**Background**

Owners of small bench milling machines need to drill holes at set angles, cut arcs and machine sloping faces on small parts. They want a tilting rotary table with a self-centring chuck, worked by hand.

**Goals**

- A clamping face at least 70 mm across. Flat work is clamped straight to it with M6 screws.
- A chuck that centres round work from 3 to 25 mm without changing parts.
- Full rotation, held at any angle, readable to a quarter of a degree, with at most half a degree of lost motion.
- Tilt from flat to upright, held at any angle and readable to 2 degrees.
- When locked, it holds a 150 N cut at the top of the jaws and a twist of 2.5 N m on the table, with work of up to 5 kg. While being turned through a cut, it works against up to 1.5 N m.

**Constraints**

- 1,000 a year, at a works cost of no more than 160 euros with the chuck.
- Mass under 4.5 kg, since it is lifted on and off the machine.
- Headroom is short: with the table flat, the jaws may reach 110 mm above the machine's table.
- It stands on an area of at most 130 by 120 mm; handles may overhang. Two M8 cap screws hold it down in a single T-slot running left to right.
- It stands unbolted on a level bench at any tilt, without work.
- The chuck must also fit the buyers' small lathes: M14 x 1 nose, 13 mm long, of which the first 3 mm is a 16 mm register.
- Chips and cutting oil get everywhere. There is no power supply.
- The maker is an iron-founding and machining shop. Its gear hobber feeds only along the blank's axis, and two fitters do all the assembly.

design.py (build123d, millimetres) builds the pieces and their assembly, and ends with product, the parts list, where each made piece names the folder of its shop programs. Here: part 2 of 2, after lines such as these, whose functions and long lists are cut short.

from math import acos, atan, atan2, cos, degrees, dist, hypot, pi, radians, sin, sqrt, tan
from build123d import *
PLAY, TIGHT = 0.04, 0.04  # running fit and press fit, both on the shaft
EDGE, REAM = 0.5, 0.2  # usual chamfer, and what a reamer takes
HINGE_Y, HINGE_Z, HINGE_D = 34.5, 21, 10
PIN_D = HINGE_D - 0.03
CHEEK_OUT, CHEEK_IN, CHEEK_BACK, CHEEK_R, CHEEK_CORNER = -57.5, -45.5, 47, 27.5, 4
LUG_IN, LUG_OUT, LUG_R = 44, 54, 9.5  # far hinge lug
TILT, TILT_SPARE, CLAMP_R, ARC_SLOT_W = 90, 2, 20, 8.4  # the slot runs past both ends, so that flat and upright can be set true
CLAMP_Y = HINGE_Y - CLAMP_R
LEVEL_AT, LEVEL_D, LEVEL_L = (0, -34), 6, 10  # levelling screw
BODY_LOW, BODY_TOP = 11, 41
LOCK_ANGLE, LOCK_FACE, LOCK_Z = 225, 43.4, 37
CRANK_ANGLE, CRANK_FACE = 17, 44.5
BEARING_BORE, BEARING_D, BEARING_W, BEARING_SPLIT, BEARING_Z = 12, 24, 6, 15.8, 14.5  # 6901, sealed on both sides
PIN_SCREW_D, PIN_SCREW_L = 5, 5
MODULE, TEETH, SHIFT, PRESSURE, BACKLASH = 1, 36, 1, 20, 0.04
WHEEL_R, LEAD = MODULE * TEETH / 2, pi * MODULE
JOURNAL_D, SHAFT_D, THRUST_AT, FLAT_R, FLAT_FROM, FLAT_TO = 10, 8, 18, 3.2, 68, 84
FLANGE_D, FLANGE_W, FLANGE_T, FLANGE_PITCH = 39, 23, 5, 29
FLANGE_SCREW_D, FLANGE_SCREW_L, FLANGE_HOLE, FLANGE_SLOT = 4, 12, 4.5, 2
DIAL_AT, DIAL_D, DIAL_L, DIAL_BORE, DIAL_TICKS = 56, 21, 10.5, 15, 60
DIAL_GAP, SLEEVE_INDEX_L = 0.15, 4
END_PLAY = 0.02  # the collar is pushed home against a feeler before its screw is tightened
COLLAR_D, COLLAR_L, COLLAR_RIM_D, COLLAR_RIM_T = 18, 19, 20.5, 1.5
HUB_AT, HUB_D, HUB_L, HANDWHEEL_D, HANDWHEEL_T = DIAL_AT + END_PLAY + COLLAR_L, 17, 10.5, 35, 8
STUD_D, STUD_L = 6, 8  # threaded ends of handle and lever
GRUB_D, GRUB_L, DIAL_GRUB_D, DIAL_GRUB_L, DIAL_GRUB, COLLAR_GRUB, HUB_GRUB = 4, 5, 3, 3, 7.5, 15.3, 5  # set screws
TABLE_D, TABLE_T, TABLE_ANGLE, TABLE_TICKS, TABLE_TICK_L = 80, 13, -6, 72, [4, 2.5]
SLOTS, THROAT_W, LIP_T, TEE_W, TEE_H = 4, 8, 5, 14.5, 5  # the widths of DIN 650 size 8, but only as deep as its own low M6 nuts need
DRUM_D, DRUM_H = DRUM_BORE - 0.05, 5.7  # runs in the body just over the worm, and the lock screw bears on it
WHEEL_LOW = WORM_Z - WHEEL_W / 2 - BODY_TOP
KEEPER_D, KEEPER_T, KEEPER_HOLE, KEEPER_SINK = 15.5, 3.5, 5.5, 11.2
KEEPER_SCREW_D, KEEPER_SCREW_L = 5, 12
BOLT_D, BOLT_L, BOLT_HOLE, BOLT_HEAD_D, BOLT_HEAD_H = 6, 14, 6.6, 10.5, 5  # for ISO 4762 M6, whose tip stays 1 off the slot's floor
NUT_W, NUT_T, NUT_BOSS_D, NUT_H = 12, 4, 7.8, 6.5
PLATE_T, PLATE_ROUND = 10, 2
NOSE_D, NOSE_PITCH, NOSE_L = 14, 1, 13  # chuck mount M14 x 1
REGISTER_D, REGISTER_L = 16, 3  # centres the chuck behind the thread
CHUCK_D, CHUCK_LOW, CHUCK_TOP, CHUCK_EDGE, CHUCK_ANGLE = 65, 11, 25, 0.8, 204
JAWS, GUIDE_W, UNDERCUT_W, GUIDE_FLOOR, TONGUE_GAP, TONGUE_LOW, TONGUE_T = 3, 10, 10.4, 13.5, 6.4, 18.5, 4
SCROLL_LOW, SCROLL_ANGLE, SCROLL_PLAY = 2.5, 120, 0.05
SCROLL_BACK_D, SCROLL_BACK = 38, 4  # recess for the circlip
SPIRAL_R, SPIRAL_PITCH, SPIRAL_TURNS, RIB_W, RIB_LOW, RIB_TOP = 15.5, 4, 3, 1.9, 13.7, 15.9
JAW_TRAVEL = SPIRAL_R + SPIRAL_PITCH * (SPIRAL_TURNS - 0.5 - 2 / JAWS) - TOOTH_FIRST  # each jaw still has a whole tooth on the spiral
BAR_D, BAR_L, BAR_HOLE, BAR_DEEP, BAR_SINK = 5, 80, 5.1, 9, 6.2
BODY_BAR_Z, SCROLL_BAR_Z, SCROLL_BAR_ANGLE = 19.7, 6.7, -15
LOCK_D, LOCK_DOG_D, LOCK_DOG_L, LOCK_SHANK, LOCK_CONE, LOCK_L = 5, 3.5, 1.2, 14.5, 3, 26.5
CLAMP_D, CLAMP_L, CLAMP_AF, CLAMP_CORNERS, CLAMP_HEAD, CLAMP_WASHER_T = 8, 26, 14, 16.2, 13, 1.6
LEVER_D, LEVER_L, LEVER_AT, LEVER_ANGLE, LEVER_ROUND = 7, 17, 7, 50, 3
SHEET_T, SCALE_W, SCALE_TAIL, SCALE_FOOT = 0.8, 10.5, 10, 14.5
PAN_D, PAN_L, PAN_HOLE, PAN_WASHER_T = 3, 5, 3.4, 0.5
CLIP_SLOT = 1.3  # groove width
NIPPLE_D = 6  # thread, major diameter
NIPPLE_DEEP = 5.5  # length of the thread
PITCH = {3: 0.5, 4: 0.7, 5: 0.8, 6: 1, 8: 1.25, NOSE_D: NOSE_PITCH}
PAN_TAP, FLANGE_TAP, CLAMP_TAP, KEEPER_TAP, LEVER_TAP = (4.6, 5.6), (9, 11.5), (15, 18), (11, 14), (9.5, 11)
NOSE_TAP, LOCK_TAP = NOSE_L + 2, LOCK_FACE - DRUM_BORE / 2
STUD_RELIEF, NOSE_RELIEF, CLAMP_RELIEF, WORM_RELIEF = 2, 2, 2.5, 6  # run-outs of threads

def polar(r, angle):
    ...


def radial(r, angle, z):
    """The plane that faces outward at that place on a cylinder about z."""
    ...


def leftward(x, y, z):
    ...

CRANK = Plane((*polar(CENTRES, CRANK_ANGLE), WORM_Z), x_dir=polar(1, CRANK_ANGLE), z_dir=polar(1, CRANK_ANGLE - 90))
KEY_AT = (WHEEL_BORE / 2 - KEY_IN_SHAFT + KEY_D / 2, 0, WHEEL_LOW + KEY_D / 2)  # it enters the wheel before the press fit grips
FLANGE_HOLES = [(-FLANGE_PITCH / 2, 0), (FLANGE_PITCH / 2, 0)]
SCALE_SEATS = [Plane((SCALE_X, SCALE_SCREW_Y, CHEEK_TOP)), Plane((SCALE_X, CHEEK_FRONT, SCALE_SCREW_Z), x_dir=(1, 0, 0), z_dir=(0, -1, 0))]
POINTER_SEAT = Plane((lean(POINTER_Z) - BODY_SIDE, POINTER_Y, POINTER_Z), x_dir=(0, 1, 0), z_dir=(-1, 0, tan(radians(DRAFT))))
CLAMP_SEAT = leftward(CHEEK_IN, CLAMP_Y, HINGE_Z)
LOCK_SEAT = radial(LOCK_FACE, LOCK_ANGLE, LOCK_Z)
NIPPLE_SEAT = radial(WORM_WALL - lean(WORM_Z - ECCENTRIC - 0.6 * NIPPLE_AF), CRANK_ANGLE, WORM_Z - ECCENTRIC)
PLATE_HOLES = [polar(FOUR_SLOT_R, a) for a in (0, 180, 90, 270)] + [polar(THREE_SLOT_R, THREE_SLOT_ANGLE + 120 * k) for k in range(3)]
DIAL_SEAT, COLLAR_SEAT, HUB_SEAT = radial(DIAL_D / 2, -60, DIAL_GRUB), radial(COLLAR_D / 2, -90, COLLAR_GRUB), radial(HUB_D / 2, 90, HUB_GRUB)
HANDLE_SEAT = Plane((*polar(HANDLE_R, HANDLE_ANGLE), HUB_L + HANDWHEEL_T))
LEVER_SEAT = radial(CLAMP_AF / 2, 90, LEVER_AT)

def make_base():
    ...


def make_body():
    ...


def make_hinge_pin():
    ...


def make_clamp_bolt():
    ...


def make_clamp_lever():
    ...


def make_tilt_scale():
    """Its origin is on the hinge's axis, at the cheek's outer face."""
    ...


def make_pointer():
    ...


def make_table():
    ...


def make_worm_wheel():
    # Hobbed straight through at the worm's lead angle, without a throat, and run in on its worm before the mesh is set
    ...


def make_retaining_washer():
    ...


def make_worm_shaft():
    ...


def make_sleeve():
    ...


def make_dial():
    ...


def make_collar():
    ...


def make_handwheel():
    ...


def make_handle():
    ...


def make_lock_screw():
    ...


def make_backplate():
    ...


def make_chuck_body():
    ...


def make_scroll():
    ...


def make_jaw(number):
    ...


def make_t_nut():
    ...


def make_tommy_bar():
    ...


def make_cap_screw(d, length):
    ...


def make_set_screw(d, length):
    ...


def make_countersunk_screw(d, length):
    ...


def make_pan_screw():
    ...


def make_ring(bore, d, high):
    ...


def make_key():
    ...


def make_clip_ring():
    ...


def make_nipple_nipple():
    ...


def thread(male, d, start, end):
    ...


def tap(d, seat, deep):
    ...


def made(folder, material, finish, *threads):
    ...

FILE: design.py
def put(copies, way, travel, **more):
    return {"put": copies.split(", "), "from": list(way), "travel": travel, **more}


if __name__ == "__main__":
    table = Pos(Z=BODY_TOP) * Rot(Z=TABLE_ANGLE)
    chuck = Pos(Z=BODY_TOP + TABLE_T + PLATE_T) * Rot(Z=CHUCK_ANGLE)
    crank = CRANK.location
    collar, dial, hub = (crank * Pos(Z=z) for z in (DIAL_AT + END_PLAY, DIAL_AT + END_PLAY + DIAL_GAP, HUB_AT))
    clamp = leftward(CHEEK_OUT - CLAMP_WASHER_T, CLAMP_Y, HINGE_Z).location * Rot(Z=LEVER_ANGLE - 90)
    pan_seats = [seat.offset(SHEET_T).location for seat in (*SCALE_SEATS, POINTER_SEAT)]
    loose_nuts = [(-38, -72, 3), (-16, -73.5, 0.2), (5, -73.5, 1.5)]  # where each lies, and the height of its screw's tip
    t_nut, tommy_bar, grub, bolt = make_t_nut(), make_tommy_bar(), make_set_screw(GRUB_D, GRUB_L), make_cap_screw(BOLT_D, BOLT_L)

    assembly = Compound(children=[
        Location() * make_base(),  # Base-1
        Pos(*LEVEL_AT, BODY_LOW) * make_set_screw(LEVEL_D, LEVEL_L),  # Levelling screw-1
        Location() * make_body(),  # Body-1
        leftward(LUG_OUT, HINGE_Y, HINGE_Z).location * make_hinge_pin(),  # Hinge pin-1
        radial(HINGE_Y + PIN_D / 2 + PIN_SCREW_L, 90, HINGE_Z).location * make_set_screw(PIN_SCREW_D, PIN_SCREW_L),  # Pin screw-1
        clamp * Pos(Z=-CLAMP_WASHER_T) * make_ring(8.4, 16, CLAMP_WASHER_T),  # Clamp washer-1
        clamp * make_clamp_bolt(),  # Clamp bolt-1
        clamp * LEVER_SEAT.location * make_clamp_lever(),  # Clamp lever-1
        Pos(CHEEK_OUT, HINGE_Y, HINGE_Z) * make_tilt_scale(),  # Tilt scale-1
        POINTER_SEAT.location * make_pointer(),  # Pointer-1
        *[seat * make_ring(3.2, 7, PAN_WASHER_T) for seat in pan_seats],  # Small washer
        *[seat * Pos(Z=PAN_WASHER_T) * make_pan_screw() for seat in pan_seats],  # Pan screw
        NIPPLE_SEAT.location * make_nipple_nipple(),  # Grease nipple-1
        radial(DRUM_D / 2, LOCK_ANGLE, LOCK_Z).location * Rot(Z=-20) * make_lock_screw(),  # Lock screw-1
        Pos(Z=BEARING_Z) * make_ring(BEARING_SPLIT, BEARING_D, BEARING_W),  # Bearing outer ring-1
        Pos(Z=BEARING_Z) * make_ring(BEARING_BORE, BEARING_SPLIT, BEARING_W),  # Bearing inner ring-1
        table * make_table(),  # Table-1
        table * Pos(Z=WHEEL_LOW) * make_worm_wheel(),  # Worm wheel-1
        table * Pos(KEY_AT) * make_key(),  # Woodruff key-1
        Pos(Z=BEARING_Z) * Rot(X=180) * make_retaining_washer(),  # Retaining washer-1
        Pos(Z=BEARING_Z - KEEPER_T) * Rot(X=180) * make_countersunk_screw(KEEPER_SCREW_D, KEEPER_SCREW_L),  # Spindle screw-1
        crank * make_worm_shaft(),  # Worm shaft-1
        crank * make_sleeve(),  # Sleeve-1
        *[crank * Pos(*at, CRANK_FACE + FLANGE_T) * make_cap_screw(FLANGE_SCREW_D, FLANGE_SCREW_L) for at in FLANGE_HOLES],  # Flange screw
        dial * make_dial(),  # Dial-1
        collar * make_collar(),  # Collar-1
        hub * make_handwheel(),  # Handwheel-1
        hub * HANDLE_SEAT.location * make_handle(),  # Handle-1
        dial * DIAL_SEAT.offset((DIAL_BORE - PLAY - DIAL_D) / 2 + DIAL_GRUB_L).location * make_set_screw(DIAL_GRUB_D, DIAL_GRUB_L),  # Dial screw-1
        collar * COLLAR_SEAT.offset(FLAT_R - COLLAR_D / 2 + GRUB_L).location * grub,  # Set screw-1
        hub * HUB_SEAT.offset(FLAT_R - HUB_D / 2 + GRUB_L).location * grub,  # Set screw-2
        table * Pos(Z=TABLE_T) * make_backplate(),  # Backplate-1
        *[table * Pos(*at, TABLE_T - LIP_T - NUT_T) * t_nut for at in PLATE_HOLES[:2]],  # T-nut
        *[table * Pos(*at, TABLE_T + PLATE_T - BOLT_HEAD_H) * bolt for at in PLATE_HOLES[:2]],  # Backplate screw
        chuck * make_chuck_body(),  # Chuck body-1
        chuck * Rot(Z=-SCROLL_ANGLE) * make_scroll(),  # Scroll-1
        chuck * Pos(Z=SCROLL_BACK - CLIP_SLOT) * make_clip_ring(),  # Circlip-1
        chuck * make_jaw(1),  # Jaw A-1
        chuck * Rot(Z=-120) * make_jaw(2),  # Jaw B-1
        chuck * Rot(Z=-240) * make_jaw(3),  # Jaw C-1
        *[Pos(x, y) * t_nut for x, y, _ in loose_nuts],  # T-nut
        *[Pos(x, y, tip + BOLT_L) * bolt for x, y, tip in loose_nuts],  # Clamping screw
        *[Pos(x, -12, BAR_D / 2) * Rot(Z=3.5) * Rot(X=90) * tommy_bar for x in (-82, -65)],  # Tommy bar
    ])

    IRON, FREE, C45, ALLOY = "cast iron", "free-cutting steel 11SMnPb30", "steel C45", "alloy steel 42CrMo4"  # 42CrMo4 is bought quenched and tempered
    BLACK, UP, DOWN, LEFT, OUT = "blackened steel", (0, 0, 1), (0, 0, -1), (-1, 0, 0), CRANK.z_dir
    STUD = thread(True, STUD_D, (0, 0, -STUD_RELIEF), (0, 0, -STUD_L))
    jaw_ways = {name: (*polar(1, CHUCK_ANGLE - 120 * k), 0) for k, name in enumerate("ABC")}
    scroll_range = 360 * JAW_TRAVEL / SPIRAL_PITCH
    lock_range = 360 * (LOCK_FACE - DRUM_D / 2) / PITCH[LOCK_D]

    product = {
        "name": "Tilting rotary table with three-jaw chuck",
        "yearly": 1000,
        "pieces": {
            "Base": made("base", IRON, "black paint"),
            # Body and table are bright machined iron, and the body's cast sides are painted black
            "Body": made("body", IRON, "steel", tap(CLAMP_D, CLAMP_SEAT, CLAMP_TAP[0]), tap(LOCK_D, LOCK_SEAT, LOCK_TAP)),
            "Hinge pin": made("hinge_pin", C45, BLACK),
            "Clamp bolt": made("clamp_bolt", ALLOY, "nickel", thread(True, CLAMP_D, (0, 0, -CLAMP_RELIEF), (0, 0, -CLAMP_L)), tap(STUD_D, LEVER_SEAT, LEVER_TAP[0])),
            "Clamp lever": made("clamp_lever", ALLOY, BLACK, STUD),
            "Tilt scale": made("tilt_scale", "stainless steel 304", "stainless steel"),
            "Pointer": made("pointer", "stainless steel 304", "stainless steel"),
            "Lock screw": made("lock_screw", "brass C360", "brass", thread(True, LOCK_D, (0, 0, LOCK_DOG_L), (0, 0, LOCK_SHANK - 2))),
            "Table": made("table", IRON, "steel"),
            "Worm wheel": made("worm_wheel", "brass C360", "brass"),
            "Retaining washer": made("retaining_washer", FREE, BLACK),
            "Worm shaft": made("worm_shaft", ALLOY, "steel"),
            "Sleeve": made("sleeve", IRON, "steel"),  # grey iron, for the steel shaft runs directly in it
            "Dial": made("dial", FREE, "nickel"),
            "Collar": made("collar", FREE, BLACK),
            "Handwheel": made("handwheel", FREE, BLACK, tap(STUD_D, HANDLE_SEAT, HANDWHEEL_T)),
            "Handle": made("handle", ALLOY, BLACK, STUD),
            "Backplate": made("backplate", FREE, "polished steel", thread(True, NOSE_D, (0, 0, PLATE_T + REGISTER_L + NOSE_RELIEF), (0, 0, PLATE_T + NOSE_L))),
            "Chuck body": made("chuck_body", ALLOY, "polished steel", thread(False, NOSE_D, (0, 0, REGISTER_L + EDGE), (0, 0, NOSE_TAP))),
            "Scroll": made("scroll", ALLOY, BLACK),
            **{f"Jaw {name}": made(f"jaw_{name.lower()}", ALLOY, BLACK) for name in jaw_ways},
            "T-nut": made("t_nut", C45, BLACK),
            "Tommy bar": made("tommy_bar", ALLOY, BLACK),
            "Levelling screw": {"bought": "ISO4026 M6x10", "finish": BLACK},
            "Pin screw": {"bought": "ISO4026 M5x5", "finish": BLACK},
            "Set screw": {"bought": "ISO4026 M4x5", "finish": BLACK},
            "Dial screw": {"bought": "ISO4026 M3x3", "finish": BLACK},
            "Clamp washer": {"bought": "ISO7089 M8", "finish": BLACK},
            "Small washer": {"bought": "ISO7089 M3"},
            "Pan screw": {"bought": "ISO7045 M3x5"},
            "Spindle screw": {"bought": "ISO10642 M5x12", "finish": BLACK},
            "Flange screw": {"bought": "ISO4762 M4x12", "finish": BLACK},
            "Backplate screw": {"bought": "ISO4762 M6x14", "finish": BLACK},
            "Clamping screw": {"bought": "ISO4762 M6x14", "finish": BLACK},
            "Woodruff key": {"bought": "Woodruff key DIN 6888 3 x 3.7", "material": C45, "finish": "steel", "grams": 0.6},
            "Bearing outer ring": {"bought": "BEARING 6901"},
            "Bearing inner ring": {"bought": "BEARING 6901"},
            "Circlip": {"bought": "shaft circlip DIN 471 25 x 1.2, groove 23.9 x 1.3", "material": "spring steel", "finish": "blackened spring steel", "grams": 1.9},
            "Grease nipple": {"bought": "grease nipple M6, DIN 71412 A, straight", "material": "zinc steel", "finish": "zinc steel", "grams": 3.1,
                              "threads": [thread(True, NIPPLE_D, (0, 0, -NIPPLE_DEEP), (0, 0, 0))]},
        },
        "bodies": {
            "base": ["Base-1"],
            "body": ["Body-1", "Hinge pin-1", "Pin screw-1", "Clamp washer-1", "Pointer-1", "Small washer-3", "Pan screw-3", "Grease nipple-1",
                     "Bearing outer ring-1", "Sleeve-1", "Flange screw-1", "Flange screw-2"],
            "clamp": ["Clamp bolt-1", "Clamp lever-1"],
            "lock": ["Lock screw-1"],
            "crank": ["Worm shaft-1", "Collar-1", "Handwheel-1", "Handle-1", "Set screw-1", "Set screw-2"],
            "dial": ["Dial-1", "Dial screw-1"],
            "table": ["Table-1", "Worm wheel-1", "Woodruff key-1", "Bearing inner ring-1", "Retaining washer-1", "Spindle screw-1", "Backplate-1",
                      "T-nut-1", "T-nut-2", "Backplate screw-1", "Backplate screw-2", "Chuck body-1", "Circlip-1"],  # chuck and backplate also unscrew
            "scroll": ["Scroll-1"],
            **{f"jaw {name}": [f"Jaw {name}-1"] for name in jaw_ways},
        },
        "joins": [["Worm wheel-1", "Table-1", "press"], ["Circlip-1", "Chuck body-1", "snap"],
                  ["Bearing outer ring-1", "Body-1", "press"], ["Bearing inner ring-1", "Table-1", "press"],
                  # thread-locking compound, which a tool undoes
                  ["Spindle screw-1", "Table-1", "glue"], ["Levelling screw-1", "Base-1", "glue"], ["Pin screw-1", "Body-1", "glue"],
                  ["Set screw-1", "Collar-1", "glue"], ["Set screw-2", "Handwheel-1", "glue"],
                  ["Handle-1", "Handwheel-1", "glue"], ["Clamp lever-1", "Clamp bolt-1", "glue"]],
        "joints": [
            {"name": "tilt", "type": "hinge", "on": "base", "moves": "body", "at": [0, HINGE_Y, HINGE_Z], "axis": LEFT, "range": [0, TILT + TILT_SPARE],
             "after": {"tilt clamp": 60}, "holds_by": ["Clamp washer-1", "Base-1"]},
            {"name": "tilt clamp", "type": "screw", "on": "body", "moves": "clamp", "at": CLAMP_SEAT.origin, "axis": LEFT, "pitch": PITCH[CLAMP_D],
             "range": [0, 180]},  # no stop of its own: half a turn on, the lever meets the machine's table
            {"name": "table lock", "type": "screw", "on": "body", "moves": "lock", "at": LOCK_SEAT.origin, "axis": LOCK_SEAT.z_dir, "pitch": PITCH[LOCK_D],
             "range": [0, lock_range], "comes_out": True},
            {"name": "crank", "type": "hinge", "on": "body", "moves": "crank", "at": CRANK.offset(CRANK_FACE).origin, "axis": OUT, "after": {"table lock": 180}},
            # The dial turns only while its screw is slackened
            {"name": "dial zero", "type": "hinge", "on": "crank", "moves": "dial", "at": CRANK.offset(DIAL_AT + DIAL_L / 2).origin, "axis": OUT, "holds_by": ["Dial screw-1", "Collar-1"]},
            # The worm locks itself, and holds the table as well
            {"name": "table", "type": "hinge", "on": "body", "moves": "table", "at": [0, 0, BEARING_Z], "axis": UP, "holds_by": ["Lock screw-1", "Table-1"]},
            # Turned by a tommy bar. It has no stop at the open end: turning on frees jaws B, A and C in that order
            {"name": "scroll", "type": "hinge", "on": "table", "moves": "scroll", "at": chuck.position + (0, 0, SCROLL_BAR_Z), "axis": UP, "range": [0, scroll_range]},
            *[{"name": f"jaw {name}", "type": "slide", "on": "table", "moves": f"jaw {name}", "at": chuck.position + (0, 0, TONGUE_LOW), "axis": way,
               "range": [0, JAW_TRAVEL], "comes_out": True} for name, way in jaw_ways.items()],
        ],
        "stops": [{"joint": "tilt", "at": 0, "between": ["Body-1", "Levelling screw-1"]},
                  {"joint": "tilt", "at": TILT + TILT_SPARE, "between": ["Clamp bolt-1", "Base-1"]},
                  {"joint": "scroll", "at": 0, "between": ["Jaw A-1", "Jaw B-1"]}],
        "couples": [{"follows": "table", "drive": "crank", "ratio": 1 / TEETH, "between": ["Worm wheel-1", "Worm shaft-1"]},
                    *[{"follows": f"jaw {name}", "drive": "scroll", "ratio": SPIRAL_PITCH / 360, "between": [f"Jaw {name}-1", "Scroll-1"]} for name in jaw_ways]],
        "order": [
            {"group": "table", "steps": [{"put": ["Table-1"]}, put("Woodruff key-1", (*polar(1, TABLE_ANGLE), 0), 45), put("Worm wheel-1", DOWN, 25)]},
            {"group": "dial", "steps": [{"put": ["Collar-1"]}, put("Dial-1", -OUT, 15), put("Dial screw-1", Plane(dial * DIAL_SEAT.location).z_dir, 10)]},
            {"group": "head", "steps": [{"put": ["Body-1"]}, put("Bearing outer ring-1, Bearing inner ring-1", DOWN, 15), put("@table", UP, 35),
                                        put("Retaining washer-1", DOWN, 10), put("Spindle screw-1", DOWN, 15),
                                        put("Worm shaft-1", OUT, 60, lead=LEAD, at=CRANK.origin), put("Sleeve-1", OUT, 80),
                                        put("Flange screw-1, Flange screw-2", OUT, 15), put("@dial", OUT, 45), put("Set screw-1", DOWN, 12),
                                        put("Handwheel-1", OUT, 25), put("Set screw-2", UP, 15), put("Handle-1", OUT, 10),
                                        put("Lock screw-1", LOCK_SEAT.z_dir, 30), put("Grease nipple-1", NIPPLE_SEAT.z_dir, 20),
                                        put("Pointer-1", LEFT, 15), put("Small washer-3", LEFT, 15), put("Pan screw-3", POINTER_SEAT.z_dir, 15)]},
            # The user winds the jaws in, C first; reversed, A and C change slots. Here they go in ahead of the scroll
            {"group": "chuck", "steps": [{"put": ["Chuck body-1"]}, *[put(f"Jaw {name}-1", way, 35) for name, way in jaw_ways.items()],
                                         put("Scroll-1", DOWN, 20), put("Circlip-1", DOWN, 10)]},
            {"put": ["Base-1"]}, put("Levelling screw-1", UP, 15),
            put("Tilt scale-1", (0, -1, 1), 20), put("Small washer-1", UP, 10), put("Pan screw-1", UP, 10),
            put("Small washer-2", (0, -1, 0), 10), put("Pan screw-2", (0, -1, 0), 10),
            put("@head", UP, 60), put("Hinge pin-1", LEFT, 120), put("Pin screw-1", (0, 1, 0), 12),
            put("Clamp washer-1", LEFT, 10), put("Clamp bolt-1", LEFT, 30), put("Clamp lever-1", Plane(clamp).y_dir, 12),
            put("T-nut-1", (*polar(1, TABLE_ANGLE), 0), 45), put("T-nut-2", (*polar(-1, TABLE_ANGLE), 0), 28),
            put("Backplate-1", UP, 15), put("Backplate screw-1, Backplate screw-2", UP, 25), put("@chuck", UP, 20),
            put("T-nut-3, T-nut-4, T-nut-5, Tommy bar-1, Tommy bar-2", UP, 20), put("Clamping screw-1, Clamping screw-2, Clamping screw-3", UP, 15),
        ],
        "show": [{"move": {"scroll": 900}, "seconds": 1.5},
                 {"move": {"tilt clamp": 60, "table lock": 180}, "seconds": 0.5},
                 {"move": {"tilt": 60}, "seconds": 1.5},
                 {"move": {"tilt clamp": 0}, "seconds": 0.4},
                 {"move": {"crank": 2160}, "seconds": 2.6, "steady": True}],
        # It stands by itself at any tilt; under the loads below, the base is bolted to the machine
        "beside": ["T-nut-3", "T-nut-4", "T-nut-5", "Clamping screw-1", "Clamping screw-2", "Clamping screw-3", "Tommy bar-1", "Tommy bar-2"],
        "spec": {"grams": 3800,
                 # The slots are size 8 in width only: they take the low nuts supplied, not DIN 508. The base has two holes 56 apart
                 "mates": [["Backplate-1", "M14x1"], ["Table-1", "T-slot 8"], ["T-nut-3", "M6"], ["Base-1", "PCD 56"]],
                 "work": [{"drive": "crank", "by": "finger", "out": "table", "travel": 10, "newtons": 1500},
                          {"drive": "scroll", "by": "hand", "out": "jaw A", "travel": JAW_TRAVEL, "newtons": 700}],
                 "loads": [{"on": "Chuck body-1", "newtons": 150, "way": [0, 1, 0], "at": chuck.position + (0, 0, CHUCK_TOP)},
                           {"joint": "table", "newton_metres": 2.5}]},
        "carries": [{"on": ["Chuck body-1"], "newtons": 50}],
    }
